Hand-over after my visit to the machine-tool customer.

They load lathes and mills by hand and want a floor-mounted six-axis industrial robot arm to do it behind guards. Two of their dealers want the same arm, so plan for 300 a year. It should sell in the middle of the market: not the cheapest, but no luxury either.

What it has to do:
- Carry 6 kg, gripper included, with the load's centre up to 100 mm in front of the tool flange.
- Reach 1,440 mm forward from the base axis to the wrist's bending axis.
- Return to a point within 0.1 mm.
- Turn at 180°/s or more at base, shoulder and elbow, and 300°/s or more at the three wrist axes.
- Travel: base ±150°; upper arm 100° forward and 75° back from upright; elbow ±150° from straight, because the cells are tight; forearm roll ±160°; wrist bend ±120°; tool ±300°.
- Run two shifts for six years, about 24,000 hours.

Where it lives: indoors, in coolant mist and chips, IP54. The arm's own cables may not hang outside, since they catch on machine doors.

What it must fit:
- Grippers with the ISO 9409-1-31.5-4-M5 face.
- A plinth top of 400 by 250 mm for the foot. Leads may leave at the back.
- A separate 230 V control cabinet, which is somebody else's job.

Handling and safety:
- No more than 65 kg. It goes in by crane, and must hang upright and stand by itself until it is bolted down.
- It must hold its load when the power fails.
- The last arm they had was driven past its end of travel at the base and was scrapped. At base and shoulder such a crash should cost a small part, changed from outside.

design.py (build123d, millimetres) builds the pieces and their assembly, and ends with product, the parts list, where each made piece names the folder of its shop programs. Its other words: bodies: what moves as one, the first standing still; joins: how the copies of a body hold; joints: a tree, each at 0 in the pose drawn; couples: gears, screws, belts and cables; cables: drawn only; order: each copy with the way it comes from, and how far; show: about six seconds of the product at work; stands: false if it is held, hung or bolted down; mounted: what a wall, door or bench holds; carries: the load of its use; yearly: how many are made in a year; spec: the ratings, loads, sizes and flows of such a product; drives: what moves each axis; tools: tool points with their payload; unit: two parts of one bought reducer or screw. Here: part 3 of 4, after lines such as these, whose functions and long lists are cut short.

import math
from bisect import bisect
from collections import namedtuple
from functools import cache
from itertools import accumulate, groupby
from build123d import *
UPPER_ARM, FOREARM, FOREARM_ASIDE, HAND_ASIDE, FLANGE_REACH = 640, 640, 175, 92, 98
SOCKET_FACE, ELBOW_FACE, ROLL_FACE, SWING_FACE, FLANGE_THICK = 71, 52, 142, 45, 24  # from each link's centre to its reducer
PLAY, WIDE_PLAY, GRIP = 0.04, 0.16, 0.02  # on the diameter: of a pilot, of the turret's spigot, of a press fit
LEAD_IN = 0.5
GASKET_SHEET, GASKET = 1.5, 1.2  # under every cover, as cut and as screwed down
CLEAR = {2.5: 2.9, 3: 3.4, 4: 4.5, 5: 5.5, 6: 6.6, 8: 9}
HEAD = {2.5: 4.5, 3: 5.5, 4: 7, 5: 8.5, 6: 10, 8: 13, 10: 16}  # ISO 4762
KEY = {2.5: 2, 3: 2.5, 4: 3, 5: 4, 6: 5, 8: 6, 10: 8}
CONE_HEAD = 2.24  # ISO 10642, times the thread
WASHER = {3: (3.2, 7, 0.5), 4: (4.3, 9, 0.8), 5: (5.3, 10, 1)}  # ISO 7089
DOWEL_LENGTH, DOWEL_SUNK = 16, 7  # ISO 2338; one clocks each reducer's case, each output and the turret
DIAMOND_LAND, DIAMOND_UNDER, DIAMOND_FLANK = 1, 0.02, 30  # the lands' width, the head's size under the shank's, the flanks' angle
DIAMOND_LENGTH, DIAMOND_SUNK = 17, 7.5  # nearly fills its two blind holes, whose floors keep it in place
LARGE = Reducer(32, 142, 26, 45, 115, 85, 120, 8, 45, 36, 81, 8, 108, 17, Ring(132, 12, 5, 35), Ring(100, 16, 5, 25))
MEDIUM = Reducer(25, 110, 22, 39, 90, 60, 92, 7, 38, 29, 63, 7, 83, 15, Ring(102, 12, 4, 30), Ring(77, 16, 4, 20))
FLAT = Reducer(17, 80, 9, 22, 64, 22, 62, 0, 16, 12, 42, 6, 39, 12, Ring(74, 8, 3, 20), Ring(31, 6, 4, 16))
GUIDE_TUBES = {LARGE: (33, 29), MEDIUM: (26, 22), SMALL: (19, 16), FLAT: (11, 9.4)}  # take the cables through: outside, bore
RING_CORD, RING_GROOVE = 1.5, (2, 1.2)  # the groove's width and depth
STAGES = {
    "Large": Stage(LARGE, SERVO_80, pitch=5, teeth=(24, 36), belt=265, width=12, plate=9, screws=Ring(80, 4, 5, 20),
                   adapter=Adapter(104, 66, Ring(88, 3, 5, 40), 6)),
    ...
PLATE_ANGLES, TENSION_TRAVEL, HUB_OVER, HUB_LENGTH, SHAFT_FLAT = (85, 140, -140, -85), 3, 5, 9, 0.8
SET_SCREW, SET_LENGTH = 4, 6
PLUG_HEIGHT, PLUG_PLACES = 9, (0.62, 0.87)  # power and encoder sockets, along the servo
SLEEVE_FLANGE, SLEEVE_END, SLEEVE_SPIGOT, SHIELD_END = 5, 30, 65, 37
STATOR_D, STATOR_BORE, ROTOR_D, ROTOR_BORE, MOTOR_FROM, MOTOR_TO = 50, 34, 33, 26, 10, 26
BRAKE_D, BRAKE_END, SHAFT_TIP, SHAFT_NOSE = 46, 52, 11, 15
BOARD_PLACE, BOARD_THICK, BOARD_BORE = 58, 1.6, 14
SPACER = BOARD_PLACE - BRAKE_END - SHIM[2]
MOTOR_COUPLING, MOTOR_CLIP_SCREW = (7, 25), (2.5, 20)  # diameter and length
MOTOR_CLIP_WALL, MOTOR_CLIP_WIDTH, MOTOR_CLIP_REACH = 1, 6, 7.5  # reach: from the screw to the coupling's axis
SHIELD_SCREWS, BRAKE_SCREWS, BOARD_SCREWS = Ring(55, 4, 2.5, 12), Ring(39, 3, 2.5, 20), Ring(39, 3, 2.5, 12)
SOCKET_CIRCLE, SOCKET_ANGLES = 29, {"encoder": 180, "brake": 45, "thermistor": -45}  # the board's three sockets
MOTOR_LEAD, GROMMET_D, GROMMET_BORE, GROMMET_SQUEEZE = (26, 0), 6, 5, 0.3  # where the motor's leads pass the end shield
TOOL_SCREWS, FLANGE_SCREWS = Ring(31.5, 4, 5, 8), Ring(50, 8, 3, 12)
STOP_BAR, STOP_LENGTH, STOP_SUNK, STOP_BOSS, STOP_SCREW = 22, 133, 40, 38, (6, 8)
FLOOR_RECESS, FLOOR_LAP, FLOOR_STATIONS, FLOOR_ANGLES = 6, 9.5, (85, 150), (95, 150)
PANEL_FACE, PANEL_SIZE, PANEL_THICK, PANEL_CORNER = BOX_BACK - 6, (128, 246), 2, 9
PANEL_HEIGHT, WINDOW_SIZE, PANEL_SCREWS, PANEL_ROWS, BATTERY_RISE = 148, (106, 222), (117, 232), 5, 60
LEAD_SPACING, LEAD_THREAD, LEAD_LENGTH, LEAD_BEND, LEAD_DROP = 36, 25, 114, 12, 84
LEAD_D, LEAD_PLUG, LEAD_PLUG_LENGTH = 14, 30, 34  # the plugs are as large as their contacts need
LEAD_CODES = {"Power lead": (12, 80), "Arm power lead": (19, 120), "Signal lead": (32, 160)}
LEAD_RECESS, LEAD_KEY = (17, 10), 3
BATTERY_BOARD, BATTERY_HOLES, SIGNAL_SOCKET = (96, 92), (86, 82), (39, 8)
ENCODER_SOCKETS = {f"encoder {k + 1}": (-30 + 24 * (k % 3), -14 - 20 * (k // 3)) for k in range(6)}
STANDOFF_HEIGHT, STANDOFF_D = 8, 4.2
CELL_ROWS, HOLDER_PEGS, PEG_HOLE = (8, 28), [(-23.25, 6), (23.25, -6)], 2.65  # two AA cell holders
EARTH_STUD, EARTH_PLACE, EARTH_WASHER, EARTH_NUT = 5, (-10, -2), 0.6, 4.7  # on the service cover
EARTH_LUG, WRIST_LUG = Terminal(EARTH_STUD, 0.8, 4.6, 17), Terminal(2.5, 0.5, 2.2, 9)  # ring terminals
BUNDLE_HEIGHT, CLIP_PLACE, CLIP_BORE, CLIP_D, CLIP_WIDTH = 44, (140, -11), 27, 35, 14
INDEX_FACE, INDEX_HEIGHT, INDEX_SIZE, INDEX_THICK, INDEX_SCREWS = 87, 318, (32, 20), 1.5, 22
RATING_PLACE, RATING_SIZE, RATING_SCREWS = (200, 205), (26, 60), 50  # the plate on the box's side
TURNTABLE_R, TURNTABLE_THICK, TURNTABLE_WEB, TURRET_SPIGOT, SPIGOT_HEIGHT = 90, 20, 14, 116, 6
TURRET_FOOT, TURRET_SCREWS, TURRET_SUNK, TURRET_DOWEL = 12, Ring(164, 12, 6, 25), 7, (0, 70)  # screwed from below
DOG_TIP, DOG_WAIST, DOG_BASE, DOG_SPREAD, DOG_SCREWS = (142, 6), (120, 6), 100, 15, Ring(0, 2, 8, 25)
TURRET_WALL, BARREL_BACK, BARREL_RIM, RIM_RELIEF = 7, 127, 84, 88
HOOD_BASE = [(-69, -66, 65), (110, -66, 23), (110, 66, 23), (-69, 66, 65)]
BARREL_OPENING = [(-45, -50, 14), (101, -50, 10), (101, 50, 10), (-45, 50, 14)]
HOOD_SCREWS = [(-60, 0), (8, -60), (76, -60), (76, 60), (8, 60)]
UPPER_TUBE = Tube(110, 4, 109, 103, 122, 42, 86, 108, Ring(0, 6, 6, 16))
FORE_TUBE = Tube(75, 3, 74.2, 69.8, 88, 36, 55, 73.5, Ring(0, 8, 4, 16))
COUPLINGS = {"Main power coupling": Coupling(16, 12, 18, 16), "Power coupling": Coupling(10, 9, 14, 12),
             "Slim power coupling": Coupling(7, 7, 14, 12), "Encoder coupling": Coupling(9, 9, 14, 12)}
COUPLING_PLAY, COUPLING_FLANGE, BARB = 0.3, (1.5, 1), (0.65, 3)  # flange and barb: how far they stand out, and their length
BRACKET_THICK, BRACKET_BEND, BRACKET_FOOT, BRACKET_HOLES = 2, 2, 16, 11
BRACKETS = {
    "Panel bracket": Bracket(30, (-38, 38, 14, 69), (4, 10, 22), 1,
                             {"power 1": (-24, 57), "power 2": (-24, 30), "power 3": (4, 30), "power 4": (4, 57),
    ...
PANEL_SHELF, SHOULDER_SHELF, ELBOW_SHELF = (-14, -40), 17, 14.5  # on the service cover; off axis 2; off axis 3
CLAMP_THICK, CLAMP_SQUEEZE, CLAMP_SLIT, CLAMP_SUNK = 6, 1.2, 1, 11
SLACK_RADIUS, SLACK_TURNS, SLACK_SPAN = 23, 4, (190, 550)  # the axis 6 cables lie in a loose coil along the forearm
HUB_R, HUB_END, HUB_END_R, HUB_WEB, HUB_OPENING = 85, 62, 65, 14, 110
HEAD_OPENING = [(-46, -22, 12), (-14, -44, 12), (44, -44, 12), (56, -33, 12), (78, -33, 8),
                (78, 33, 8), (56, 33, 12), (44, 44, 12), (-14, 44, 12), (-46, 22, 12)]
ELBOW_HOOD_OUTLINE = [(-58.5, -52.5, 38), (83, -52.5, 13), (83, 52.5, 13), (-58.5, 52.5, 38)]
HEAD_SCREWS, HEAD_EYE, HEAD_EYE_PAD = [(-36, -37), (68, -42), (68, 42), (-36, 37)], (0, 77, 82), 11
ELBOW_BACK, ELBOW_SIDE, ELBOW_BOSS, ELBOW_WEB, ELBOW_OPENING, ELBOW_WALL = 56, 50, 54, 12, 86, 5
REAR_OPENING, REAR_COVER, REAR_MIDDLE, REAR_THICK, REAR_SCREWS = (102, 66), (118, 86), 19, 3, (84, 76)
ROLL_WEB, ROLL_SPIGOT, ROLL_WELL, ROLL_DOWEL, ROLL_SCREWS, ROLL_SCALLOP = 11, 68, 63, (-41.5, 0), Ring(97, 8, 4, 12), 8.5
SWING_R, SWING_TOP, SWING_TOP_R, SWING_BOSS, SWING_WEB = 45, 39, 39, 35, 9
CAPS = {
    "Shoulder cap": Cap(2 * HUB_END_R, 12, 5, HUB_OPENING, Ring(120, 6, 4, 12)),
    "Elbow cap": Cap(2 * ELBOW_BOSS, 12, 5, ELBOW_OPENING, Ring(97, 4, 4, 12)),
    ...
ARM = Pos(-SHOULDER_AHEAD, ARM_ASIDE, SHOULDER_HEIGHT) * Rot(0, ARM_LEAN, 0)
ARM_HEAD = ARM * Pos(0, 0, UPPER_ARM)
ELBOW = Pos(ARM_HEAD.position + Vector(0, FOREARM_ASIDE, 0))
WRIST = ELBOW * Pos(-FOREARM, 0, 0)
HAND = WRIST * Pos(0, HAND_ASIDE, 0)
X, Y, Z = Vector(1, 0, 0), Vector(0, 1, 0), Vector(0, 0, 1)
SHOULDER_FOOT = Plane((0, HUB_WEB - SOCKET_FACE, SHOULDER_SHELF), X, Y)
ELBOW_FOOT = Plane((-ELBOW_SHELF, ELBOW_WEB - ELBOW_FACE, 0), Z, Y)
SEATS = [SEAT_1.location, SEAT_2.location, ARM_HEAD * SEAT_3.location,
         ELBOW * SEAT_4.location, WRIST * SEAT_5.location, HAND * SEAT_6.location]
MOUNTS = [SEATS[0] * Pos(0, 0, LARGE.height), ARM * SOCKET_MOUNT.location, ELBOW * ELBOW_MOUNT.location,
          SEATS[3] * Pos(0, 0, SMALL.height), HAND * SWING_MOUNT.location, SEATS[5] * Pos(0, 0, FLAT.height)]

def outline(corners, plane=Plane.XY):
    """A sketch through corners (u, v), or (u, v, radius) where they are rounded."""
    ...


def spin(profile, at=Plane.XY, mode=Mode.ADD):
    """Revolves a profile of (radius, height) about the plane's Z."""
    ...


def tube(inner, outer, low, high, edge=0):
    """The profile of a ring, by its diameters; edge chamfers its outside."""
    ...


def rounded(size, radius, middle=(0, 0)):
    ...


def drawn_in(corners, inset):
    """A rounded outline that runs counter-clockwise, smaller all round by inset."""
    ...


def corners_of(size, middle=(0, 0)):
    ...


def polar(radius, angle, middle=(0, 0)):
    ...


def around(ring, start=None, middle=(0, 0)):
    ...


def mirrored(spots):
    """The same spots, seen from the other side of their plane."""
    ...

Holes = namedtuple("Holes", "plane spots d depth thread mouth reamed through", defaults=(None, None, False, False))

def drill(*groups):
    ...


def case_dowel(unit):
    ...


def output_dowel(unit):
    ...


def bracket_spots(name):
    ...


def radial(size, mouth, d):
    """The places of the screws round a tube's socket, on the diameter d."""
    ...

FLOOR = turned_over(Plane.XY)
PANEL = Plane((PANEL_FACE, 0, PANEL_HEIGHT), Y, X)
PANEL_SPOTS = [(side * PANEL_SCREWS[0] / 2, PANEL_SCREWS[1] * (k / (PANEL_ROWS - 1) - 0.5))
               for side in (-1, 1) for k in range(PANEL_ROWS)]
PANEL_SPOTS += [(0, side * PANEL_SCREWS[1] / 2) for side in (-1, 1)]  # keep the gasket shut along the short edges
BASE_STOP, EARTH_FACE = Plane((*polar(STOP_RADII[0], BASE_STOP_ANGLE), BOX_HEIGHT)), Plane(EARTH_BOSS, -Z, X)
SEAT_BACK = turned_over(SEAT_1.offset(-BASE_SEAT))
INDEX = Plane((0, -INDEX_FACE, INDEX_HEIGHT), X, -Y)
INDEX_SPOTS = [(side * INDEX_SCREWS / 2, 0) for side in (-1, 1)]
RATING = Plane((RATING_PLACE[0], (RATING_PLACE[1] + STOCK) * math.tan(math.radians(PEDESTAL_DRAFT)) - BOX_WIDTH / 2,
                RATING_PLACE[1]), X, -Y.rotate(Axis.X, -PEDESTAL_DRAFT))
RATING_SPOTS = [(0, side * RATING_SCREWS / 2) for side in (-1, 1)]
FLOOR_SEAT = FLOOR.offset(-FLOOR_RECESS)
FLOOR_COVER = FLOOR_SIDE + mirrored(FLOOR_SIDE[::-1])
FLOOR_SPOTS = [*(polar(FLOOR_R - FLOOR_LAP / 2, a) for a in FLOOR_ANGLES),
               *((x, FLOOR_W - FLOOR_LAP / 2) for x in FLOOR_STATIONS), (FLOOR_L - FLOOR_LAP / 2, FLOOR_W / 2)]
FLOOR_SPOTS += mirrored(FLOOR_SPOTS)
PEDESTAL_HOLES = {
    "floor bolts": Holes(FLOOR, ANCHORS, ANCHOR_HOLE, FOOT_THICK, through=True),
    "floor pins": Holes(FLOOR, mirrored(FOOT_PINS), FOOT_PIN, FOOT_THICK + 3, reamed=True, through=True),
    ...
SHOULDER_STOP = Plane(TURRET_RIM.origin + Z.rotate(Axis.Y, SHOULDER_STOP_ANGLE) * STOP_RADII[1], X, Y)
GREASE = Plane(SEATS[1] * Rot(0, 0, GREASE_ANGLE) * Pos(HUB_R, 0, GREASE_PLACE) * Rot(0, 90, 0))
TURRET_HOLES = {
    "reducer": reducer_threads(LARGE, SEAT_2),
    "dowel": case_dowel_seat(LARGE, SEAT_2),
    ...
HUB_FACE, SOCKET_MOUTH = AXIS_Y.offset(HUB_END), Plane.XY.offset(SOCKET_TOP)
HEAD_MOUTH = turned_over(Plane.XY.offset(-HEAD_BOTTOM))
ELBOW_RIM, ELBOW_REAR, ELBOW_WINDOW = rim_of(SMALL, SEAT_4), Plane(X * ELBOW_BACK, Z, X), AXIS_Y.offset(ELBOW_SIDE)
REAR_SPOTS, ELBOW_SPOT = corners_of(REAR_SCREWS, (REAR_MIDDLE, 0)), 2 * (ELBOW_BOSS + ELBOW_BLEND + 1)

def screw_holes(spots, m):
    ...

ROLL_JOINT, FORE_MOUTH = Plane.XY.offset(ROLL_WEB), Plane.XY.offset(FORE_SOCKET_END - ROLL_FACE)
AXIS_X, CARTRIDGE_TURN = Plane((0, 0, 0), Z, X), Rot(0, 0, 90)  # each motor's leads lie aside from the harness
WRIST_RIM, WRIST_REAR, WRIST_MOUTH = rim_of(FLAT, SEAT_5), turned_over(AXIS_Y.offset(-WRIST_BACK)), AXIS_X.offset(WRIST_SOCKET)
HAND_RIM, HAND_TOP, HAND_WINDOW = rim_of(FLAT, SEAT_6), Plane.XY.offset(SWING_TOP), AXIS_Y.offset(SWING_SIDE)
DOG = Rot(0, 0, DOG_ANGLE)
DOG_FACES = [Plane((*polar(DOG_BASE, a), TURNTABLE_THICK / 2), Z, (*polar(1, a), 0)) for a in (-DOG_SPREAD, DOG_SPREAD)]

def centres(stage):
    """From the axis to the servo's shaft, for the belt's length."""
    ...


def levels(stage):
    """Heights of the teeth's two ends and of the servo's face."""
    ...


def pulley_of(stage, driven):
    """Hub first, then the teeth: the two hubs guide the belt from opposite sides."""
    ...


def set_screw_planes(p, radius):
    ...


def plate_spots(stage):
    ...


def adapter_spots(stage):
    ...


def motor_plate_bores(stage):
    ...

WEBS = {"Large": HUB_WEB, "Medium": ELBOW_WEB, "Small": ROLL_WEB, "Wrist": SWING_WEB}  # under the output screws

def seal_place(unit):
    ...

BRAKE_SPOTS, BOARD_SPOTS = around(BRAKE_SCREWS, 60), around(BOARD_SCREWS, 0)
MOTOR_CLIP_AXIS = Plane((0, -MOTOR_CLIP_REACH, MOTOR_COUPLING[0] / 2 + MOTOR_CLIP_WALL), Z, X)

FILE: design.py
def make_motor_clip():
    """A loop on a tab; z = 0 under the tab, at its screw."""
    d, wall, width = MOTOR_COUPLING[0], MOTOR_CLIP_WALL, MOTOR_CLIP_WIDTH
    with BuildPart() as clip:
        with BuildSketch():
            Circle(width / 2)
            Rectangle(width, MOTOR_CLIP_REACH, align=(Align.CENTER, Align.MAX))
            Circle(CLEAR[MOTOR_CLIP_SCREW[0]] / 2, mode=Mode.SUBTRACT)
        extrude(amount=wall)
        spin(tube(0, d + 2 * wall, -width / 2, width / 2), MOTOR_CLIP_AXIS)
        spin(tube(0, d - GRIP, -width, width), MOTOR_CLIP_AXIS, Mode.SUBTRACT)
    return clip.part


# ---------------------------------------------------------------- the pedestal's panels
LEAD_SPOTS = [(k * LEAD_SPACING, -LEAD_DROP) for k in (-1, 0, 1)]
PANEL_OUTLINE, PANEL_HOLES = rounded(PANEL_SIZE, PANEL_CORNER), screw_holes(PANEL_SPOTS, 4)
STANDOFF_SPOTS = corners_of(BATTERY_HOLES, (0, BATTERY_RISE))
SHELF_SPOTS = [(PANEL_SHELF[0] + x, PANEL_SHELF[1] - y) for x, y in bracket_spots("Panel bracket")]
STANDOFF_THREAD = Holes(Plane.XY.offset(STANDOFF_HEIGHT), [(0, 0)], 3, STANDOFF_HEIGHT - 2, through=True)
REAR_OUTLINE = rounded(REAR_COVER, 12, (REAR_MIDDLE, 0))
PLATES = {  # outline, thickness, holes, windows
    "Service cover": (PANEL_OUTLINE, PANEL_THICK,
                      [*PANEL_HOLES, *((*s, LEAD_THREAD + 0.4) for s in LEAD_SPOTS), *screw_holes([EARTH_PLACE], EARTH_STUD),
                       *((*s, STANDOFF_D) for s in STANDOFF_SPOTS), *screw_holes(SHELF_SPOTS, 4)], []),
    "Gasket": (PANEL_OUTLINE, GASKET_SHEET, PANEL_HOLES, [rounded(WINDOW_SIZE, PANEL_CORNER)]),
    "Floor cover": (FLOOR_COVER, PANEL_THICK, screw_holes(FLOOR_SPOTS + mirrored([CLIP_PLACE]), 4), []),
    "Floor gasket": (FLOOR_COVER, GASKET_SHEET, screw_holes(FLOOR_SPOTS, 4), [drawn_in(FLOOR_COVER, FLOOR_LAP + 1)]),
    "Shoulder gasket": (drawn_in(HOOD_BASE, 0.5), GASKET_SHEET, screw_holes(HOOD_SCREWS, 4), [BARREL_OPENING]),
    "Elbow gasket": (drawn_in(ELBOW_HOOD_OUTLINE, 0.5), GASKET_SHEET, screw_holes(HEAD_SCREWS, 4), [HEAD_OPENING]),
    "Rear gasket": (REAR_OUTLINE, GASKET_SHEET, screw_holes(REAR_SPOTS, 4), [rounded(REAR_OPENING, 8, (REAR_MIDDLE, 0))]),
    "Index plate": (rounded(INDEX_SIZE, 2), INDEX_THICK, screw_holes(INDEX_SPOTS, 3), []),
    "Rating plate": (rounded(RATING_SIZE, 2), INDEX_THICK, screw_holes(RATING_SPOTS, 3), []),
    "Elbow cover": (REAR_OUTLINE, REAR_THICK, screw_holes(REAR_SPOTS, 4), []),
}
# A degree apart: x, from, to
TICKS, TICK_WIDTH, TICK_DEPTH = [(-3.2, 5, 9), (-1.6, 5, 9), (0, 0, 9), (1.6, 5, 9), (3.2, 5, 9)], 0.15, 0.3


def make_plate(name):
    corners, thick, holes, windows = PLATES[name]
    with BuildPart() as piece:
        extrude(outline(corners), thick, Z)
        for window in windows:
            extrude(outline(window), thick, Z, mode=Mode.SUBTRACT)
        for x, y, d in holes:
            with Locations((x, y)):
                Hole(d / 2)
        for x, low, high in TICKS * (name == "Index plate"):
            with Locations((x, (low + high) / 2, thick)):
                Box(TICK_WIDTH, high - low, 2 * TICK_DEPTH, mode=Mode.SUBTRACT)
    return piece.part


def cap_gasket_holes(cap):
    return [*screw_holes(around(cap.screws), cap.screws.m), (0, 0, cap.opening)]


def make_cap_gasket(name):
    with BuildPart() as gasket:
        with BuildSketch():
            Circle(CAPS[name].d / 2)
        extrude(amount=GASKET_SHEET)
        for x, y, d in cap_gasket_holes(CAPS[name]):
            with Locations((x, y)):
                Hole(d / 2)
    return gasket.part


# The cables inside the arm have no jacket: each is a strand of fine-wire ETFE cores, made for twisting, in a copper braid and a
# woven sleeve. Power 5 and 6 have four cores of 1.1, which lay up to 2.7; encoder 5 and 6 seven of 1.0. Their diameters:
CABLES = {"power 1": 6.5, "encoder 1": 5, "power 2": 6.5, "encoder 2": 5, "power 3": 6, "encoder 3": 5,
          "power 4": 4.5, "encoder 4": 4, "power 5": 3.6, "encoder 5": 4, "power 6": 3.6, "encoder 6": 4}
# Their places across the bundle, which is 17.3 thick up to the turret, 14.9 up the arm, 11.9 in axis 3 and 9.3 in axis 4
BASE_LANES = {"power 2": (-1.3, 5.3), "encoder 2": (-1.4, -0.7), "power 3": (1.5, -5.5), "encoder 3": (-5.9, 1.7),
              "power 4": (4.3, 4.8), "encoder 4": (-5.8, -2.9),
              "power 5": (2.7, 0.9), "encoder 5": (6, -3), "power 6": (-3.4, -6), "encoder 6": (6.6, 1.1)}
ARM_LANES = {"power 3": (1.1, -4.3), "encoder 3": (-3.5, 3.6), "power 4": (1.2, 5.1), "encoder 4": (-5.4, -0.6),
             "power 5": (1.2, 0.8), "encoder 5": (5.3, -1.4), "power 6": (-3.8, -4.2), "encoder 6": (4.8, 2.7)}
ELBOW_LANES = {"power 4": (-0.8, 3.6), "encoder 4": (-3.9, 0.6),
               "power 5": (-0.2, -0.5), "encoder 5": (3.5, -1.9), "power 6": (-2.7, -3.1), "encoder 6": (3.3, 2.2)}
FORE_LANES = {"power 5": (-2.2, 1.8), "encoder 5": (1.7, -2), "power 6": (-2.2, -1.9), "encoder 6": (1.7, 2.1)}
# The bore that each disc is pushed into, and its hole. A clamp grips the bundle; in a guide it turns and slides freely.
CLAMPS = {"Clip clamp": (CLIP_BORE, 16.5), "Turntable clamp": (HUB_OPENING, 16.5), "Shoulder clamp": (GUIDE_TUBES[LARGE][1], 14.1),
          "Socket clamp": (UPPER_TUBE.insert, 14.1), "Upper guide": (UPPER_TUBE.insert, 36),
          "Arm clamp": (GUIDE_TUBES[MEDIUM][1], 11.1), "Elbow clamp": (motor_plate_bores(STAGES["Small"])[1][1], 8.5),
          "Forearm guide": (FORE_TUBE.insert, 30), "Hand clamp": (GUIDE_TUBES[FLAT][1], 6.8)}


def coupling_of(name):
    power = ["Main power coupling", "Power coupling", "Slim power coupling"]
    return "Encoder coupling" if "encoder" in name else power[(int(name[-1]) - 1) // 2]


def clamp_rim(seat):
    return (seat + min(CLAMP_SQUEEZE, 0.06 * seat)) / 2


def make_clamp(name):
    seat, hole = CLAMPS[name]
    with BuildPart() as clamp:
        with BuildSketch():
            Circle(clamp_rim(seat))
            Circle(hole / 2, mode=Mode.SUBTRACT)
            Rectangle(seat, CLAMP_SLIT, align=(Align.MIN, Align.CENTER), mode=Mode.SUBTRACT)
        extrude(amount=CLAMP_THICK)
    return clamp.part


BRACKET_KNEE = BRACKET_BEND + BRACKET_THICK


def foot_outline(name):
    stem = BRACKETS[name].stem
    return [(-stem, -BRACKET_KNEE), (-stem, -BRACKET_FOOT, 5), (stem, -BRACKET_FOOT, 5), (stem, -BRACKET_KNEE)]


def head_outline(name):
    stem, (left, right, low, high) = BRACKETS[name][:2]
    return [(stem, BRACKET_KNEE), (stem, low, 2), (right, low, 2), (right, high, 4),
            (left, high, 4), (left, low, 2), (-stem, low, 2), (-stem, BRACKET_KNEE)]


def bracket_windows(name):
    return [corners_of([side + COUPLING_PLAY for side in COUPLINGS[coupling_of(cable)][:2]], spot)
            for cable, spot in BRACKETS[name].spots.items()]


def make_bracket(name):
    """The foot lies on z = 0, and the head's outer face is y = 0."""
    with BuildPart() as bracket:
        extrude(outline(foot_outline(name)), BRACKET_THICK, Z)
        with Locations(bracket_spots(name)):
            Hole(CLEAR[BRACKETS[name].screws[0]] / 2)
        with BuildSketch(Plane.YZ):
            with Locations((-BRACKET_KNEE, BRACKET_KNEE)):
                Circle(BRACKET_KNEE)
                Circle(BRACKET_BEND, mode=Mode.SUBTRACT)
                Rectangle(2 * BRACKET_KNEE, 2 * BRACKET_KNEE, align=(Align.MIN, Align.MAX), mode=Mode.INTERSECT)
        extrude(amount=BRACKETS[name].stem, both=True)
        extrude(outline(head_outline(name), Plane.XZ), BRACKET_THICK, -Y)
        for window in bracket_windows(name):
            extrude(outline(window, Plane.XZ), BRACKET_THICK, -Y, mode=Mode.SUBTRACT)
    return bracket.part


def make_battery_board():
    with BuildPart() as board:
        extrude(outline(corners_of(BATTERY_BOARD)), BOARD_THICK, Z)
        with Locations(corners_of(BATTERY_HOLES)):
            Hole(3.2 / 2)
        with Locations([(x, y + row) for row in CELL_ROWS for x, y in HOLDER_PEGS]):
            Hole(PEG_HOLE / 2)
    return board.part


def make_standoff():
    """Closed at its outer end."""
    with BuildPart() as standoff:
        spin(tube(0, STANDOFF_D, 0, STANDOFF_HEIGHT))
        drill(STANDOFF_THREAD)
    return standoff.part


def make_earth_lug(size):
    with BuildPart() as lug:
        with BuildSketch():
            Circle(size.stud)
            Rectangle(size.length / 2 + 1, 0.8 * size.barrel, align=(Align.MIN, Align.CENTER))
            Circle((size.stud + 0.3) / 2, mode=Mode.SUBTRACT)
        extrude(amount=size.thick)
        spin(tube(0, size.barrel, size.length / 2, size.length), Plane(Z * size.barrel / 2, Z, X))
    return lug.part


def make_coupling(name):
    """Both halves."""
    (width, height, tail, nose), behind = COUPLINGS[name], -BRACKET_THICK - 0.1
    with BuildPart() as coupling:
        extrude(outline(rounded((width, height), 1), Plane.XY.offset(tail)), tail + BRACKET_THICK + nose / 2, -Z)
        extrude(outline(rounded((width - 1, height - 1), 1)), BRACKET_THICK + nose, -Z)
        extrude(outline(corners_of((width + 2 * COUPLING_FLANGE[0], height))), COUPLING_FLANGE[1], Z)
        for side in (-1, 1):
            barb = [(side * width / 2, behind), (side * (width / 2 + BARB[0]), behind), (side * width / 2, behind - BARB[1])]
            extrude(outline(barb, Plane.XZ), height / 4, both=True)
    return coupling.part


CLIP_THREAD = Holes(FLOOR, [(0, 0)], 4, 10, through=True)


def make_harness_clip():
    """A ring on a foot."""
    height = BUNDLE_HEIGHT - FLOOR_RECESS + GASKET
    with BuildPart() as clip:
        spin(tube(0, 10, 0, height - CLIP_BORE / 2 - 1))
        spin(tube(CLIP_BORE, CLIP_D, -CLIP_WIDTH / 2, CLIP_WIDTH / 2, 1), Plane(Z * height, Z, X))
        drill(CLIP_THREAD)
    return clip.part


def make_lead(name):
    """Gland with a flying lead and its plug; z = 0 on the service cover."""
    with BuildPart() as lead:
        with BuildSketch():
            RegularPolygon(14, 6, major_radius=False)
        extrude(amount=4)
        spin([(0, -10), (LEAD_THREAD / 2, -10), (LEAD_THREAD / 2, 0), (11, 0), (11, 14), (LEAD_D / 2 + 1, 24), (0, 24)])
        with BuildLine() as path:
            Spline((0, 0, 22), (LEAD_BEND, 0, LEAD_LENGTH - LEAD_PLUG_LENGTH + 2), tangents=[Z, Z])
        with BuildSketch(Plane.XY.offset(22)):
            Circle(LEAD_D / 2)
        sweep(path=path.wire())
        spin(tube(0, LEAD_PLUG, LEAD_LENGTH - LEAD_PLUG_LENGTH, LEAD_LENGTH, 5), Plane((LEAD_BEND, 0, 0)))
        with BuildSketch(Plane((LEAD_BEND, 0, LEAD_LENGTH))):
            Circle(LEAD_RECESS[0] / 2)
            with Locations([polar(LEAD_RECESS[0] / 2, angle) for angle in (0, LEAD_CODES[name][1])]):
                Circle(LEAD_KEY / 2, mode=Mode.SUBTRACT)
        extrude(amount=-LEAD_RECESS[1], mode=Mode.SUBTRACT)
    return lead.part


# ---------------------------------------------------------------- standard parts
def hex_socket(top, across, depth):
    with BuildSketch(Plane.XY.offset(top)) as socket:
        RegularPolygon(across / 2, 6, major_radius=False)
    extrude(socket.sketch, -depth, mode=Mode.SUBTRACT)

@cache
def make_screw(m, length, kind="ISO4762"):
    r, tip = m / 2, 0.12 * m
    head, key = {
        "ISO4762": ([(r, 0), (HEAD[m] / 2, 0), (HEAD[m] / 2, 0.9 * m), (HEAD[m] / 2 - 0.08 * m, m), (0, m)], KEY[m]),
        "ISO7380": ([(r, 0), (0.95 * m, 0), (0.95 * m, 0.08 * m), (0.75 * m, 0.38 * m), (0.39 * m, 0.55 * m), (0, 0.55 * m)],
                    0.63 * m),
        "ISO10642": ([(r, r - CONE_HEAD * r), (CONE_HEAD * r, 0), (0, 0)], 0.63 * m),
        "ISO4026": ([(r, 0), (0, 0)], 0.5 * m),
    }[kind]
    with BuildPart() as screw:
        spin([(0, -length), (r - tip, -length), (r, tip - length), *head])
        hex_socket(head[-1][1], key, 0.42 * m)
    return screw.part


def make_nut(thread, across, height):
    with BuildPart() as nut:
        with BuildSketch():
            RegularPolygon(across / 2, 6, major_radius=False)
            Circle(thread / 2, mode=Mode.SUBTRACT)
        extrude(amount=height)
    return nut.part


def make_pin(d, length):
    with BuildPart() as pin:
        spin(tube(0, d, 0, length, 0.1 * d))
    return pin.part


def make_diamond_pin(d):
    """A round shank, and a head that is relieved along X down to two lands."""
    r, head, edge = d / 2, (d - DIAMOND_UNDER) / 2, 0.1 * d
    land, slope = math.sqrt(head ** 2 - (DIAMOND_LAND / 2) ** 2), math.tan(math.radians(DIAMOND_FLANK))
    waist = DIAMOND_LAND / 2 + land * slope
    with BuildPart() as pin:
        spin([(0, 0), (r - edge, 0), (r, edge), (r, DIAMOND_SUNK), (head, DIAMOND_SUNK),
              (head, DIAMOND_LENGTH - edge), (head - edge, DIAMOND_LENGTH), (0, DIAMOND_LENGTH)])
        with BuildSketch(Plane.XY.offset(DIAMOND_SUNK)):
            Circle(d)
            Polygon((waist, 0), (0, waist / slope), (-waist, 0), (0, -waist / slope), mode=Mode.SUBTRACT)
        extrude(amount=DIAMOND_LENGTH - DIAMOND_SUNK, mode=Mode.SUBTRACT)
    return pin.part


# ---------------------------------------------------------------- places
LINKS = ["pedestal", "turret", "upper arm", "elbow", "forearm", "hand", "flange"]
SIZES = ["Large", "Large", "Medium", "Small"]  # the belt drives of axes 1 to 4
UNITS = [STAGES[size].unit for size in SIZES] + [FLAT, FLAT]
OVER = Rot(180, 0, 0)
MOTOR_PLATES = [seat * Pos(0, 0, levels(STAGES[size])[2]) for seat, size in zip(SEATS, SIZES)]
SHAFTS = [place * Pos(centres(STAGES[size]), 0, 0) for place, size in zip(MOTOR_PLATES, SIZES)]
SERVOS = [SHAFTS[0] * Rot(0, 0, 180), *SHAFTS[1:]]  # the first one's sockets face the service cover
MOTOR_PULLEYS = [shaft * Pos(0, 0, levels(STAGES[size])[1] - levels(STAGES[size])[2] - HUB_LENGTH)
                 for shaft, size in zip(SHAFTS, SIZES)]
INPUT_PULLEYS = [seat * Pos(0, 0, -unit.boss_height - 1) * OVER for seat, unit in zip(SEATS[:4], UNITS)]
CARTRIDGES = [seat * CARTRIDGE_TURN for seat in SEATS[4:]]
HOOD, ELBOW_HOOD = SEATS[1] * Pos(0, 0, -BARREL_BACK - GASKET), ARM_HEAD * Pos(0, -GASKET, 0)
REAR_PLATE = ELBOW * ELBOW_REAR.offset(GASKET).location
COVER, FLOOR_PLATE = PANEL.offset(GASKET).location, FLOOR_SEAT.offset(GASKET).location
BATTERY_PLACE = COVER * Pos(0, BATTERY_RISE, PANEL_THICK - STANDOFF_HEIGHT) * OVER
CAP_FACES = {"Shoulder cap": ARM * HUB_FACE.location,
             "Elbow cap": ELBOW * ELBOW_WINDOW.location, "Wrist cap": WRIST * WRIST_REAR.location,
             "Hand cap": HAND * HAND_TOP.location, "Window cap": HAND * HAND_WINDOW.location}
CAP_PLACES = {name: face * Pos(0, 0, GASKET) for name, face in CAP_FACES.items()}
UPPER_MOUTHS = [ARM * SOCKET_MOUTH.location, ARM_HEAD * HEAD_MOUTH.location]
FORE_MOUTHS = [MOUNTS[3] * FORE_MOUTH.location, WRIST * WRIST_MOUTH.location]
CLAMP_PLACES = {"Clip clamp": Plane((*CLIP_PLACE, BUNDLE_HEIGHT), Z, Y).offset(-CLAMP_THICK / 2).location,
                "Turntable clamp": MOUNTS[0] * Pos(0, 0, TURNTABLE_THICK + SPIGOT_HEIGHT - CLAMP_THICK),
                "Shoulder clamp": MOUNTS[1] * Pos(0, 0, HUB_WEB - CLAMP_THICK),
                "Socket clamp": UPPER_MOUTHS[0] * Pos(0, 0, CLAMP_SUNK - UPPER_TUBE.depth),
                "Upper guide": UPPER_MOUTHS[1] * Pos(0, 0, -CLAMP_SUNK),
                "Arm clamp": MOUNTS[2] * Pos(0, 0, ELBOW_WEB - CLAMP_THICK), "Elbow clamp": MOTOR_PLATES[3],
                "Forearm guide": FORE_MOUTHS[1] * Pos(0, 0, -CLAMP_SUNK),
                "Hand clamp": MOUNTS[4] * Pos(0, 0, SWING_WEB - CLAMP_THICK)}
CLIP_FOOT = FLOOR_PLATE * Pos(*mirrored([CLIP_PLACE])[0])
BRACKET_PLACES = {"Panel bracket": COVER * Pos(*PANEL_SHELF) * OVER, "Shoulder bracket": ARM * SHOULDER_FOOT.location,
                  "Elbow bracket": ELBOW * ELBOW_FOOT.location}
# The coupling's axis runs back to where the motor's leads come out
CLIP_WAY = Vector(*BOARD_SPOTS[1]) - Vector(*MOTOR_LEAD)
CLIP_TURN = math.degrees(math.atan2(CLIP_WAY.Y, CLIP_WAY.X) + math.asin(MOTOR_CLIP_REACH / CLIP_WAY.length))
MOTOR_CLIPS = [cartridge * Pos(*BOARD_SPOTS[1], -BOARD_PLACE - BOARD_THICK - SPACER) * Rot(0, 0, CLIP_TURN) * OVER
               for cartridge in CARTRIDGES]
MOTOR_COUPLINGS = [clip * MOTOR_CLIP_AXIS.location for clip in MOTOR_CLIPS]
STOPS, STOP_HOLES = [BASE_STOP.location, SHOULDER_STOP.location], [PEDESTAL_HOLES, TURRET_HOLES]
STOP_SCREWS = [Plane(stop.position + side.z_dir * ((STOP_BAR - PLAY) / 2 + STOP_SCREW[1]) - side.x_dir * STOP_SUNK / 2,
                     side.x_dir, side.z_dir).location
               for stop, side in zip(STOPS, (holes["stop screw"].plane for holes in STOP_HOLES))]
DOG_PLACES = [MOUNTS[0] * DOG * face.location for face in DOG_FACES]
EARTH_NUTS = [COVER * Pos(*EARTH_PLACE, -EARTH_WASHER - z) * OVER for z in (0, EARTH_NUT + EARTH_LUG.thick)]
# Two leads' earth cores and the cover's strap meet on the frame
FRAME_LUGS = [EARTH_FACE.location * Pos(0, 0, EARTH_WASHER + k * EARTH_LUG.thick) * Rot(0, 0, 45 * (k - 2)) for k in range(3)]
COVER_LUG, FRAME_STUD = EARTH_NUTS[0] * Pos(0, 0, EARTH_NUT), FRAME_LUGS[-1] * Pos(0, 0, EARTH_LUG.thick)
WRIST_LUGS = [cartridge * Pos(*around(SHIELD_SCREWS)[0], -SHIELD_END) * OVER * Rot(0, 0, 55) for cartridge in CARTRIDGES]
BOARD_SOCKETS = {name: polar(SOCKET_CIRCLE / 2, angle) for name, angle in SOCKET_ANGLES.items()}


def at(place, *point):
    return (place * Pos(*point)).position


def way(place, z=1):
    return [round(v, 5) for v in at(place, 0, 0, z) - place.position]


def spotted(place, spots, z=0, over=False):
    return [place * Pos(*spot, z) * (OVER if over else Location()) for spot in spots]


def seated(place, holes, z=0):
    """Screws that go down the holes, their heads z above the holes' plane."""
    return spotted(place * holes.plane.location, holes.spots, z)


def radial_screws(size, mouths):
    return [mouth * plane.location * Pos(0, 0, -LEAD_IN) for mouth in mouths for plane in radial(size, Plane.XY, size.socket)]


def set_screws(k):
    stage = STAGES[SIZES[k]]
    pulleys = (INPUT_PULLEYS[k], pulley_of(stage, True), SHAFT_FLAT), (MOTOR_PULLEYS[k], pulley_of(stage, False), PLAY / 4)
    return [place * plane.location for place, p, flat in pulleys
            for plane in set_screw_planes(p, p.bore / 2 - flat + SET_LENGTH)]


def dowels(k):
    """In the seat of a reducer's case, and in the link that its output carries: Z toward the reducer, X away from its axis."""
    unit, (x, y) = UNITS[k], case_dowel(UNITS[k])
    seat = SEATS[k] if k < 4 else CARTRIDGES[k - 4] * Pos(0, 0, -SLEEVE_FLANGE)
    sunk = DIAMOND_SUNK if unit in (LARGE, MEDIUM) else DOWEL_SUNK
    return [seat * Pos(x, y, -sunk) * Rot(0, 0, math.degrees(math.atan2(y, x))),
            MOUNTS[k] * Pos(*output_dowel(unit), sunk) * Rot(180, 0, 0)]


# ---------------------------------------------------------------- harness
LEAD_ENDS = [COVER * Pos(*spot, PANEL_THICK - 10) for spot in LEAD_SPOTS]
EARTH_WIRE, SIGNAL_TAIL, MOTOR_TAIL = "#b8c020 rubber", 8, 3.2
# The cables go from the service cover over to a riser, in loops that let the cover be drawn out and unplugged.
RISER, LANE_TURN = (CLIP_PLACE[0], -50), 60
# The bundle's corners: link, place, radius
BUNDLE = [("pedestal", Vector(*RISER, PANEL_HEIGHT), 0), ("pedestal", Vector(*RISER, BUNDLE_HEIGHT), 28),
          ("pedestal", Vector(CLIP_PLACE[0], 45, BUNDLE_HEIGHT), 28), ("pedestal", Vector(0, 0, BUNDLE_HEIGHT), 36),
          ("turret", Vector(0, 0, 391), 28), ("turret", Vector(-82, -42, 424), 50), ("turret", at(SEATS[1], 66, 57, -72), 34),
          ("turret", at(SEATS[1], -2, 54, -84), 26), ("turret", at(SEATS[1], 0, 0, -86), 26), ("upper arm", ARM.position, 30),
          ("upper arm", ARM_HEAD.position, 30), ("elbow", ELBOW.position, 24), ("forearm", WRIST.position, 0)]
AXIS_2_RUN, ARM_RUN, AXIS_3_RUN, FORE_RUN = 8, 9, 10, 11
# Where each tail leaves its gland, and how far each cable stands off its plug before it turns
GLAND_SPOTS = {"power 1": (-3, -2), "power 2": (2, 3),
               "power 3": (-4, 4), "power 4": (-5, -2), "power 5": (4, 4), "power 6": (4, -2)}
RISES = {"power 1": 96, "power 2": 88, "power 3": 40, "power 4": 40, "power 5": 40, "power 6": 48,
         "encoder 1": 68, "encoder 2": 52, "encoder 3": 52, "encoder 4": 24, "encoder 5": 24, "encoder 6": 24}


def straight_runs():
    """A frame at the start of each of the bundle's runs, with z pointing back; it does not twist from run to run."""
    found, side, ahead = [], X.rotate(Axis.Z, LANE_TURN), -Z
    for (_, here, _), (_, there, _) in zip(BUNDLE, BUNDLE[1:]):
        onward = (there - here).normalized()
        mitre = (ahead + onward).normalized()
        side, ahead = side - mitre * (2 * side.dot(mitre)), onward
        found.append(Plane(here, side, -onward))
    return found


RUNS = straight_runs()


def coupling_place(bracket, name):
    side, (x, z) = BRACKETS[bracket].side, BRACKETS[bracket].spots[name]
    return BRACKET_PLACES[bracket] * Pos(x, min(side, 0) * BRACKET_THICK, z) * Rot(-90 * side, 0, 0)


def couplings(kind):
    return [coupling_place(bracket, name) for bracket, b in BRACKETS.items() for name in b.spots if coupling_of(name) == kind]


def bend(name):
    return 3.1 * CABLES[name]


def lane(spot, *corners):
    """Some of the bundle's corners, moved over into a cable's lane."""
    found = []
    for k in corners:
        (link, here, radius), ahead, onward = BUNDLE[k], -RUNS[max(k - 1, 0)].z_dir, -RUNS[k].z_dir
        offset, mitre = RUNS[k].from_local_coords(spot) - here, (ahead + onward).normalized()
        shift = offset - onward * (offset.dot(mitre) / onward.dot(mitre))
        inward = (onward - ahead).normalized() if k else Vector()
        found.append((link, here + shift, radius - shift.dot(inward) * mitre.dot(ahead)))
    return found


def on_run(k, spot, distance, radius=40):
    return [(BUNDLE[k + 1][0], RUNS[k].from_local_coords((*spot, -distance)), radius)]


def short_of(k, spot, distance, radius):
    """On a run, so far before its end."""
    return on_run(k, spot, (BUNDLE[k + 1][1] - BUNDLE[k][1]).length - distance, radius)


def coupled(bracket, name, link, before, after):
    """Into a coupling and out of it, between two corners so far from the bracket; None parts the two lengths."""
    b, size = BRACKETS[bracket], COUPLINGS[coupling_of(name)]
    (x, z), (near, far) = b.spots[name], (size.tail, size.nose)[::b.side]
    found = local(link, BRACKET_PLACES[bracket], bend(name), *((x, y, z) for y in (before, near, -BRACKET_THICK - far, -after)))
    return [*found[:2], None, *found[2:]]


def from_cover(name):
    """Out of a socket of the battery board, or along a power lead's tail and through its coupling."""
    rise = RISES[name]
    if name in ENCODER_SOCKETS:
        return local("pedestal", BATTERY_PLACE, bend(name), *((*ENCODER_SOCKETS[name], z) for z in (BOARD_THICK, rise)))
    gland, (u, v) = LEAD_ENDS[name[-1] > "2"], GLAND_SPOTS[name]
    return local("pedestal", gland, 0, (u, v, 0)) + coupled("Panel bracket", name, "pedestal", LEAD_DROP + PANEL_SHELF[1] - v, rise)


def up_the_turret(name):
    """Down the riser, through the clip and axis 1, and along the turret's neck."""
    start = from_cover(name)
    top = RUNS[0].from_local_coords((*BASE_LANES[name], start[-1][1].Z - PANEL_HEIGHT))
    return [*start, ("pedestal", top, bend(name)), *lane(BASE_LANES[name], *range(1, 7))]


def up_the_arm(name):
    """On through axis 2, in a loop to its coupling and up the tube."""
    spot, (x, z), radius = ARM_LANES[name], BRACKETS["Shoulder bracket"].spots[name], bend(name)
    drop = z - 31
    return [*up_the_turret(name), *lane(spot, 7, 8), *short_of(AXIS_2_RUN, spot, SOCKET_FACE - HUB_WEB - 0.65 * radius, radius),
            *local("upper arm", BRACKET_PLACES["Shoulder bracket"], radius, (0.85 * x, drop, z - 1.9 * radius)),
            *coupled("Shoulder bracket", name, "upper arm", drop, 17 + radius), *on_run(ARM_RUN, spot, 98 - radius, radius)]


def to_elbow(name, depth):
    """On through axis 3, to a corner so far inside the elbow."""
    return [*up_the_arm(name), *on_run(ARM_RUN, ARM_LANES[name], 540), *lane(ELBOW_LANES[name], AXIS_3_RUN),
            *short_of(AXIS_3_RUN, ELBOW_LANES[name], ELBOW_FACE - ELBOW_WEB - depth, bend(name))]


def to_wrist(name):
    """On in a loop to its second coupling, and through axis 4."""
    spot, (x, z), radius = FORE_LANES[name], BRACKETS["Elbow bracket"].spots[name], bend(name)
    reach = z / 2 + 6
    return [*to_elbow(name, 0.8 * radius), *local("elbow", BRACKET_PLACES["Elbow bracket"], radius, (x - 8, reach, z - 2 * radius)),
            *coupled("Elbow bracket", name, "elbow", reach, 14 + radius),
            *local("elbow", RUNS[FORE_RUN].location, radius, (*spot, radius - 69))]


def slack_coil(name):
    count, (first, last), start = 8 * SLACK_TURNS, SLACK_SPAN, math.degrees(math.atan2(*FORE_LANES[name][::-1]))
    radius = SLACK_RADIUS / math.cos(math.pi / 8)
    spots = [FORE_LANES[name], *(polar(radius * min(1, k / 3, (count - k) / 3), start + 45 * k) for k in range(1, count))]
    return [on_run(FORE_RUN, spot, first + (last - first) * k / count)[0] for k, spot in enumerate(spots)]


def cable(d, finish, corners):
    """A cable along straight runs, with a bend at each corner."""
    runs = [b[1] - a[1] for a, b in zip(corners, corners[1:])]
    reach = [0, *(corner[2] * math.tan(math.radians(p.get_angle(q)) / 2) for corner, p, q in zip(corners[1:], runs, runs[1:])), 0]
    through = []
    for a, b, run, near, far in zip(corners, corners[1:], runs, reach, reach[1:]):
        heading, free = run.normalized(), run.length - near - far
        if free > 2:
            stations = [(a[0], a[1] + heading * near), (b[0], b[1] - heading * far)]
        else:
            stations = [(b[0], a[1] + run * (near / (near + far)) if far else b[1])]
        through += [[link, [round(v, 2) for v in point], [round(v, 4) for v in heading]] for link, point in stations]
    return {"d": d, "finish": finish, "through": through}


def to_servo(k, plug, run):
    """The last straight run into a servo's socket."""
    servo = STAGES[SIZES[k]].servo
    face, z = -servo.side / 2 - PLUG_HEIGHT, -PLUG_PLACES[plug] * servo.length
    return [(LINKS[k], at(SERVOS[k], face - run, 0, z), run - 3), (LINKS[k], at(SERVOS[k], face, 0, z), 0)]


def local(link, place, radius, *points):
    return [(link, at(place, *point), radius) for point in points]


def in_pedestal(radius, *points):
    return local("pedestal", Location(), radius, *points)


def barrel_of(lug, size, run):
    """The last straight run into a ring terminal."""
    return lug * Pos(size.length + run, 0, size.barrel / 2), lug * Pos(size.length, 0, size.barrel / 2)


def earth_wires():
    into = lambda lug: [("pedestal", place.position, 12) for place in barrel_of(lug, EARTH_LUG, 16)]
    core = lambda k, y: local("pedestal", LEAD_ENDS[k], 14, (0, -7, 0), (0, -7, -30)) + in_pedestal(20, (146, y, 76))
    routes = [core(0, 14) + in_pedestal(14, (146, 14, 200)) + into(FRAME_LUGS[0]), core(1, 24) + into(FRAME_LUGS[1]),
              into(COVER_LUG)[::-1] + in_pedestal(14, (206, 54, 140), (180, 54, 84), (156, 54, 120)) + into(FRAME_LUGS[2])]
    wires = [cable(3.5, EARTH_WIRE, route) for route in routes]
    for link, cartridge, lug in zip(LINKS[4:], CARTRIDGES, WRIST_LUGS):
        wires.append(cable(1.2, EARTH_WIRE, local(link, cartridge, 4, (MOTOR_LEAD[0], 2.4, -46), (MOTOR_LEAD[0] + 1, 4, -40))
                           + [(link, place.position, 4) for place in barrel_of(lug, WRIST_LUG, 3)]))
    return wires


def harness():
    phases, sensor, underside = (MOTOR_LEAD[0], 0.75), (MOTOR_LEAD[0], -1.65), -BOARD_PLACE - BOARD_THICK
    board, tail_end = (*BOARD_SOCKETS["encoder"], underside), MOTOR_CLIP_WIDTH / 2
    to_motor = lambda k, run: local(LINKS[k + 4], MOTOR_COUPLINGS[k], 11, (0, 0, tail_end + run), (0, 0, tail_end))
    guided = lambda name: on_run(FORE_RUN, FORE_LANES[name], FOREARM - 72, 20)
    hollow = lambda name, z: [*to_wrist(name), *slack_coil(name), *guided(name),
                              *local("forearm", WRIST, 12.5, (50, -18, z), (27.5, -22, z), (27.5, -52, z), (0, -52, z))]
    routes = {
        "power 1": from_cover("power 1") + in_pedestal(20, (124, 40, 204), (130, 44, 153)) + to_servo(0, 0, 24),
        "encoder 1": from_cover("encoder 1") + in_pedestal(16, (150, -20, 76), (126, 4, 76)) + to_servo(0, 1, 20),
        "power 2": up_the_turret("power 2") + local("turret", SEATS[1], 30, (-12, 46, -104)) + to_servo(1, 0, 32),
        "encoder 2": [*up_the_turret("encoder 2"),
                      *local("turret", SEATS[1], 20, (-8, 48, -96), (-30, 24, -140)), *to_servo(1, 1, 32)],
        "power 3": [*up_the_arm("power 3"), *on_run(ARM_RUN, ARM_LANES["power 3"], 530),
                    *local("upper arm", ARM_HEAD, 22, (-22, -8, -66)), *to_servo(2, 0, 36)],
        "encoder 3": [*up_the_arm("encoder 3"), *on_run(ARM_RUN, ARM_LANES["encoder 3"], 540),
                      *local("upper arm", ARM_HEAD, 22, (10, -22, -34)), *to_servo(2, 1, 28)],
        "power 4": to_elbow("power 4", 10) + to_servo(3, 0, 20),
        "encoder 4": to_elbow("encoder 4", 10) + to_servo(3, 1, 20),
        "power 5": [*to_wrist("power 5"), *guided("power 5"),
                    *local("forearm", CARTRIDGES[0], 11, (-14, -34, -42), (-31, -10, -44), (-26, 14, -45)), *to_motor(0, 11)],
        "encoder 5": [*to_wrist("encoder 5"), *guided("encoder 5"),
                      *local("forearm", WRIST, 12, (46, -14, 8), (24, -22, 14), (24, -50, 14)),
                      *local("forearm", CARTRIDGES[0], 12, (*board[:2], -75), board)],
        "power 6": [*hollow("power 6", 2),
                    *local("hand", CARTRIDGES[1], 11.2, (-2, -26, -52), (-4, -26, -76), (-28, -12, -72)), *to_motor(1, 14)],
        "encoder 6": [*hollow("encoder 6", -2),
                      *local("hand", CARTRIDGES[1], 12, (2, -26, -52), (2, -26, -86), (*board[:2], -86), board)],
    }
    cables = [cable(CABLES[name], "orange rubber" if "power" in name else "green rubber", list(length))
              for name, route in routes.items() for whole, length in groupby(route, bool) if whole]
    tail = local("pedestal", LEAD_ENDS[2], 25, (0, 0, 0), (0, 0, -30))
    cables.append(cable(SIGNAL_TAIL, "grey rubber",
                        tail + local("pedestal", BATTERY_PLACE, 25, (*SIGNAL_SOCKET, 36), (*SIGNAL_SOCKET, BOARD_THICK))))
    for link, cartridge, coupling in zip(LINKS[4:], CARTRIDGES, MOTOR_COUPLINGS):
        level = underside - SPACER - MOTOR_CLIP_AXIS.origin.Z
        cables.append(cable(MOTOR_TAIL, "orange rubber", local(link, cartridge, 11, (*phases, -MOTOR_TO), (*phases, level))
                            + local(link, coupling, 0, (0, 0, tail_end - MOTOR_COUPLING[1]))))
        into = lambda name: [(*BOARD_SOCKETS[name], underside - 9), (*BOARD_SOCKETS[name], underside)]
        beside = lambda r, z: (*polar(r, SOCKET_ANGLES["brake"] + 25), z)
        cables.append(cable(1.5, "white rubber", local(link, cartridge, 5, (*sensor, -MOTOR_TO), (*sensor, -42),
                                                       (24, -13, -54), (22, -14, underside - 9), *into("thermistor"))))
        cables += [cable(1.2, finish, local(link, cartridge, 4, beside(BRAKE_D / 2, z),
                                            beside(r, z), beside(r, underside - 9), *into("brake")))
                   for finish, r, z in (("brown rubber", 27.5, -48), ("blue rubber", 29, -46))]
    return cables + earth_wires()


# ---------------------------------------------------------------- names and order of assembly
HOUSINGS = ["Pedestal", "Turret", "Arm head", "Elbow housing", "Wrist housing", "Swing body"]  # hold each axis's reducer
CARRIED = ["Turntable", "Arm socket", "Elbow housing", "Roll flange", "Swing body", "Tool flange"]  # on its output
SEALS = ["Base seal-1", "Large seal-1", "Medium seal-1", "Small seal-1", "Wrist seal-1", "Wrist seal-2"]
LEADS = [f"{name}-1" for name in LEAD_CODES]
STOP_BARS = ["Base stop bar-1", "Shoulder stop bar-1"]  # alike but for their steel


def batch(name, count, k=0):
    """The k-th lot of count copies of a piece."""
    return [f"{name}-{k * count + i + 1}" for i in range(count)]


def own(k, name, count=1):
    """The copies of a drive's piece that belong to axis k + 1."""
    return batch(f"{SIZES[k]} {name}", count, int(k == 1)) if k < 4 else batch(f"Wrist {name}", count, k - 4)


def reducer_of(k):
    return [f"Axis {k + 1} {part}-1" if k > 3 else own(k, part)[0]
            for part in ("reducer case", "reducer output", "wave generator")]


def put(names, place, z=1, travel=60):
    return {"put": names, "from": way(place, z), "travel": travel}


def one_by_one(names, places, travel=30):
    return [put([name], place, 1, travel) for name, place in zip(names, places)]


def built(name, *steps):
    """What is put together aside first."""
    return {"group": name, "steps": list(steps)}


def couplings_in(bracket):
    kinds = [(name, coupling_of(cable)) for name, b in BRACKETS.items() for cable in b.spots]
    return [f"{kind}-{[k for _, k in kinds[:i + 1]].count(kind)}" for i, (name, kind) in enumerate(kinds) if name == bracket]


def bracket_screws(bracket):
    return batch(f"{bracket} screw", 2)


def output_screws(k):
    return own(k, "output screw", UNITS[k].output.count) if k < 5 else batch("Flange screw", FLANGE_SCREWS.count)


def case_dowel_step(k):
    return put(own(k, "dowel", 2)[:1], SEATS[k])


def sealing_steps(k):
    return [put(own(k, "case screw", UNITS[k].fixing.count), SEATS[k]), put([SEALS[k]], SEATS[k], 1, 20)]


def link_steps(k, reach, *more):
    """A link goes on its reducer with its dowel and its guide tube in it."""
    guide = [put(own(k, "guide tube"), SEATS[k], -1, 30)] * (k < 5)
    return [put(own(k, "O-ring"), SEATS[k], 1, 10),
            built(f"link {k + 1}", {"put": [f"{CARRIED[k]}-1"]}, put(own(k, "dowel", 2)[1:], SEATS[k], -1, 30), *guide, *more),
            put([f"@link {k + 1}"], SEATS[k], 1, 120), put(output_screws(k), SEATS[k], 1, reach)]


def reducer_step(k):
    return built(f"reducer {k + 1}", {"put": reducer_of(k)}, put(own(k, "input pulley"), SEATS[k], -1, 40),
                 *one_by_one(own(k, "set screw", 3)[:2], set_screws(k), 15),
                 put(own(k, "motor adapter"), SEATS[k], -1), put(own(k, "adapter screw", 3), SEATS[k], -1))


def servo_steps(k):
    seat, reach = SEATS[k], 330
    servo = built(f"servo {k + 1}", {"put": own(k, "servo") + own(k, "servo shaft")}, put(own(k, "motor plate"), seat, 1, 45),
                  put(own(k, "servo screw", 4), seat, -1, 160), put(own(k, "motor pulley"), seat, 1, 40),
                  put(own(k, "set screw", 3)[2:], set_screws(k)[2], 1, 25))
    return [put(own(k, "belt"), seat, -1, reach), servo,
            *(put(names, seat, -1, reach) for names in ([f"@servo {k + 1}"], own(k, "plate washer", 4), own(k, "plate screw", 4)))]


def belt_drive_steps(k):
    return [case_dowel_step(k), reducer_step(k), put([f"@reducer {k + 1}"], SEATS[k], 1, 100), *sealing_steps(k), *servo_steps(k)]


def cartridge_steps(k):
    seat, bearings = SEATS[k], [[inner, outer] for inner, outer in zip(own(k, "bearing inner", 2), own(k, "bearing outer", 2))]
    rear = lambda names: put(names, seat, -1, 75)
    motor = built(f"motor {k + 1}", {"put": own(k, "motor sleeve")}, rear(bearings[0]), rear(own(k, "stator")),
                  built(f"rotor {k + 1}", {"put": own(k, "rotor shaft")}, rear(own(k, "rotor"))), rear([f"@rotor {k + 1}"]),
                  rear(bearings[1]), rear(own(k, "wave washer")), rear(own(k, "end shield")), rear(own(k, "earth lug")),
                  rear(own(k, "shield screw", 4)), rear(own(k, "grommet")), rear(own(k, "brake") + own(k, "brake disc")),
                  rear(own(k, "brake screw", 3)), rear(own(k, "magnet ring")), rear(own(k, "shim", 3)),
                  rear(own(k, "spacer", 4)[:3]), rear(own(k, "encoder board")), rear(own(k, "board screw", 2)),
                  rear(own(k, "spacer", 4)[3:]), rear(own(k, "motor clip")), rear(own(k, "clip screw")),
                  put(own(k, "input seal"), seat, 1, 30))
    reducer = built(f"reducer {k + 1}", {"put": reducer_of(k)[:2]}, rear(own(k, "nose seal")), rear(reducer_of(k)[2:]))
    return [case_dowel_step(k), motor, put([f"@motor {k + 1}"], seat, 1, 100), put(own(k, "case ring"), seat),
            reducer, put([f"@reducer {k + 1}"], seat), *sealing_steps(k)]


def tube_steps(name, size, mouths, far_end):
    inserts, screws = batch(f"{name} insert", 2), [batch(f"{name} screw", size.screws.count, k) for k in (0, 1)]
    bonded = built(name, {"put": [f"{name} tube-1"]}, put(inserts[:1], mouths[0], -1), put(inserts[1:], mouths[0]),
                   put([f"{name} guide-1"], mouths[0]))
    return [bonded, put([f"@{name}"], mouths[0]), *one_by_one(screws[0], radial_screws(size, mouths[:1])),
            put([far_end], mouths[0]), *one_by_one(screws[1], radial_screws(size, mouths[1:]))]


def moves(place, *steps):
    """Straight moves, given in a frame of their own."""
    return [[round(v, 3) for v in at(place, *step) - place.position] for step in steps]


def bracket_steps(bracket):
    """Through the cap's opening; each coupling goes in from its tail's side."""
    b, place = BRACKETS[bracket], BRACKET_PLACES[bracket]
    found = sorted(zip(b.spots.values(), couplings_in(bracket)), key=lambda pair: (pair[0][1], -abs(pair[0][0])))
    return [put([f"{bracket}-1"], place, 1, 130), put(bracket_screws(bracket), place, 1, 130),
            *({"put": [copy], "path": moves(place, (0, 15 * b.side, 0), (1 - 0.8 * x, 0, 0), (0, 0, 90))}
              for (x, _), copy in found)]


def stop_steps(k):
    buffer, screw = (batch(name, 1, k) for name in ("Buffer", "Stop screw"))
    return [built(f"stop {k + 1}", {"put": [STOP_BARS[k]]}, put(buffer, STOPS[k])), put([f"@stop {k + 1}"], STOPS[k]),
            put(screw, STOP_SCREWS[k], 1, 20)]


def covering(gasket, cover, screws, place, z=1, travel=60):
    return [put([f"{gasket}-1"], place, z, travel), put([f"{cover}-1"], place, z, travel), put(screws, place, z, 1.5 * travel)]


def base_steps():
    up, down = lambda names, travel=60: put(names, SEATS[0], 1, travel), lambda names, travel: put(names, SEATS[0], -1, travel)
    dog = [down(["Wear sleeve-1"], 30), up(["Turret dowel-1"]), put(["Stop dog-1"], MOUNTS[0] * DOG * Rot(0, 90, 0)),
           *one_by_one(batch("Dog screw", DOG_SCREWS.count), DOG_PLACES)]
    turret = built("turret", *reducer_step(0)["steps"], *link_steps(0, 60, *dog), up(["Turntable clamp-1"]),
                   up(["Turret O-ring-1"]), up(["Turret-1"]), down(batch("Turret screw", TURRET_SCREWS.count), 90))
    floor = built("floor", {"put": ["Floor cover-1"]}, put(["Harness clip-1"], FLOOR_PLATE, -1), put(["Clip screw-1"], FLOOR_PLATE),
                  put(["Clip clamp-1"], CLAMP_PLACES["Clip clamp"], 1, 20))
    return [
        {"put": ["Pedestal-1"]}, case_dowel_step(0), up([SEALS[0]], 20), turret, up(["@turret"], 120),
        down(own(0, "case screw", LARGE.fixing.count), 330), *servo_steps(0), *stop_steps(0),
        put(["Floor gasket-1"], FLOOR_PLATE), floor, put(["@floor"], FLOOR_PLATE, 1, 90),
        put(batch("Floor screw", len(FLOOR_SPOTS)), FLOOR_PLATE),
        put(["Grease plug-1"], GREASE.location, 1, 20), up(["Eye blank-1"], 30),
    ]


def arm_steps():
    forearm = built("forearm", {"put": ["Forearm socket-1"]}, *tube_steps("Forearm", FORE_TUBE, FORE_MOUTHS, "Wrist housing-1"))
    return [
        *belt_drive_steps(1), *link_steps(1, 160), *stop_steps(1), *tube_steps("Upper", UPPER_TUBE, UPPER_MOUTHS, "Arm head-1"),
        *belt_drive_steps(2), *link_steps(2, 130), *belt_drive_steps(3), *link_steps(3, 70, put(["Roll dowel-1"], SEATS[3])),
        put(["Roll O-ring-1"], SEATS[3], 1, 10), forearm, put(["@forearm"], SEATS[3]),
        *({"put": [name], "path": moves(SEATS[3], (0, 0, 20), (*spot, 0))}
          for name, spot in zip(batch("Roll screw", ROLL_SCREWS.count), around(ROLL_SCREWS))),
        *cartridge_steps(4), *link_steps(4, 110), put(["Guide bush-1"], SEATS[4], -1, 30), put(["Hand clamp-1"], SEATS[4], 1, 100),
        *cartridge_steps(5), *link_steps(5, 60),
    ]


def closing_steps():
    inside = lambda *lots: [put(names, COVER, -1) for names in lots]
    cover = built("cover", {"put": ["Service cover-1"]}, *inside(batch("Standoff", 4)), put(LEADS, COVER),
                  put(["Earth screw-1"], COVER),
                  *inside(batch("Lead nut", 3), ["Earth washer-1"], ["Earth nut-1"], ["Earth lug-1"], ["Earth nut-2"],
                          ["Battery board-1"], batch("Battery screw", 4), ["Panel bracket-1"]),
                  put(bracket_screws("Panel bracket"), COVER), *inside(batch("Panel bracket nut", 2)),
                  put(couplings_in("Panel bracket"), coupling_place("Panel bracket", "power 1"), 1, 20))
    steps = [{"put": ["Socket clamp-1"], "path": moves(ARM, (0, 0, -100), (0, 120, 0))},
             put(["Shoulder clamp-1"], SEATS[1], 1, 140), *bracket_steps("Shoulder bracket"),
             put(["Elbow clamp-1"], REAR_PLATE, 1, 140), put(["Arm clamp-1"], SEATS[2], 1, 110), *bracket_steps("Elbow bracket"),
             *({"put": own(k, "motor coupling"), "path": moves(place, (0, 0, -MOTOR_CLIP_WIDTH - 1), (50, 0, 0))}
               for k, place in enumerate(MOTOR_COUPLINGS, 4))]
    for name, place in CAP_PLACES.items():
        steps += covering(f"{name} gasket", name, batch(f"{name} screw", CAPS[name].screws.count), place, 1, 30)
    return steps + [
        *covering("Rear gasket", "Elbow cover", batch("Elbow cover screw", 4), REAR_PLATE),
        *covering("Elbow gasket", "Elbow hood", batch("Elbow hood screw", 4), SEATS[2], -1),
        *covering("Shoulder gasket", "Shoulder hood", batch("Shoulder hood screw", len(HOOD_SCREWS)), HOOD, -1, 120),
        *(put([name], COVER, 1, 110) for name in ("Earth washer-2", *batch("Earth lug", 4)[1:], "Frame earth screw-1")),
        put(["Gasket-1"], COVER), cover, put(["@cover"], COVER, 1, 90), put(batch("Panel screw", len(PANEL_SPOTS)), COVER),
        put(["Index plate-1"], INDEX.location), put(batch("Index screw", 2), INDEX.location),
        put(["Rating plate-1"], RATING.location), put(batch("Rating screw", 2), RATING.location),
    ]


def copies(piece, places):
    return [place * piece for place in places]


def axes_of(size):
    return [k for k, name in enumerate(SIZES + ["Wrist"] * 2) if name == size]


def each(size, places):
    """The places of one piece in all drives of a size; places is a list by axis, or a function of the axis."""
    found = [places(k) if callable(places) else places[k] for k in axes_of(size)]
    return [place for lot in found for place in (lot if isinstance(lot, list) else [lot])]


def case_screws(k):
    if k == 0:
        return spotted(SEAT_BACK.location, around(LARGE.fixing, 0))
    return spotted(SEATS[k], around(UNITS[k].fixing), UNITS[k].flange)


def link_screws(k):
    return spotted(MOUNTS[k], around(UNITS[k].output), WEBS[(SIZES + ["Wrist"])[k]] if k else TURNTABLE_WEB)

def seal_at(k):
    return SEATS[k] * Pos(0, 0, seal_place(UNITS[k]))


def o_ring_at(k):
    return MOUNTS[k] * Pos(0, 0, RING_CORD / 2 - RING_GROOVE[1])


def adapter_at(k):
    return MOTOR_PLATES[k] * Pos(0, 0, STAGES[SIZES[k]].plate)


def adapter_screws(k):
    return spotted(adapter_at(k), adapter_spots(STAGES[SIZES[k]]), STAGES[SIZES[k]].adapter.sunk, over=True)


def plate_washers(k):
    return spotted(MOTOR_PLATES[k], plate_spots(STAGES[SIZES[k]]), over=True)


def plate_screws(k):
    return [place * Pos(0, 0, WASHER[STAGES[SIZES[k]].screws.m][2]) for place in plate_washers(k)]
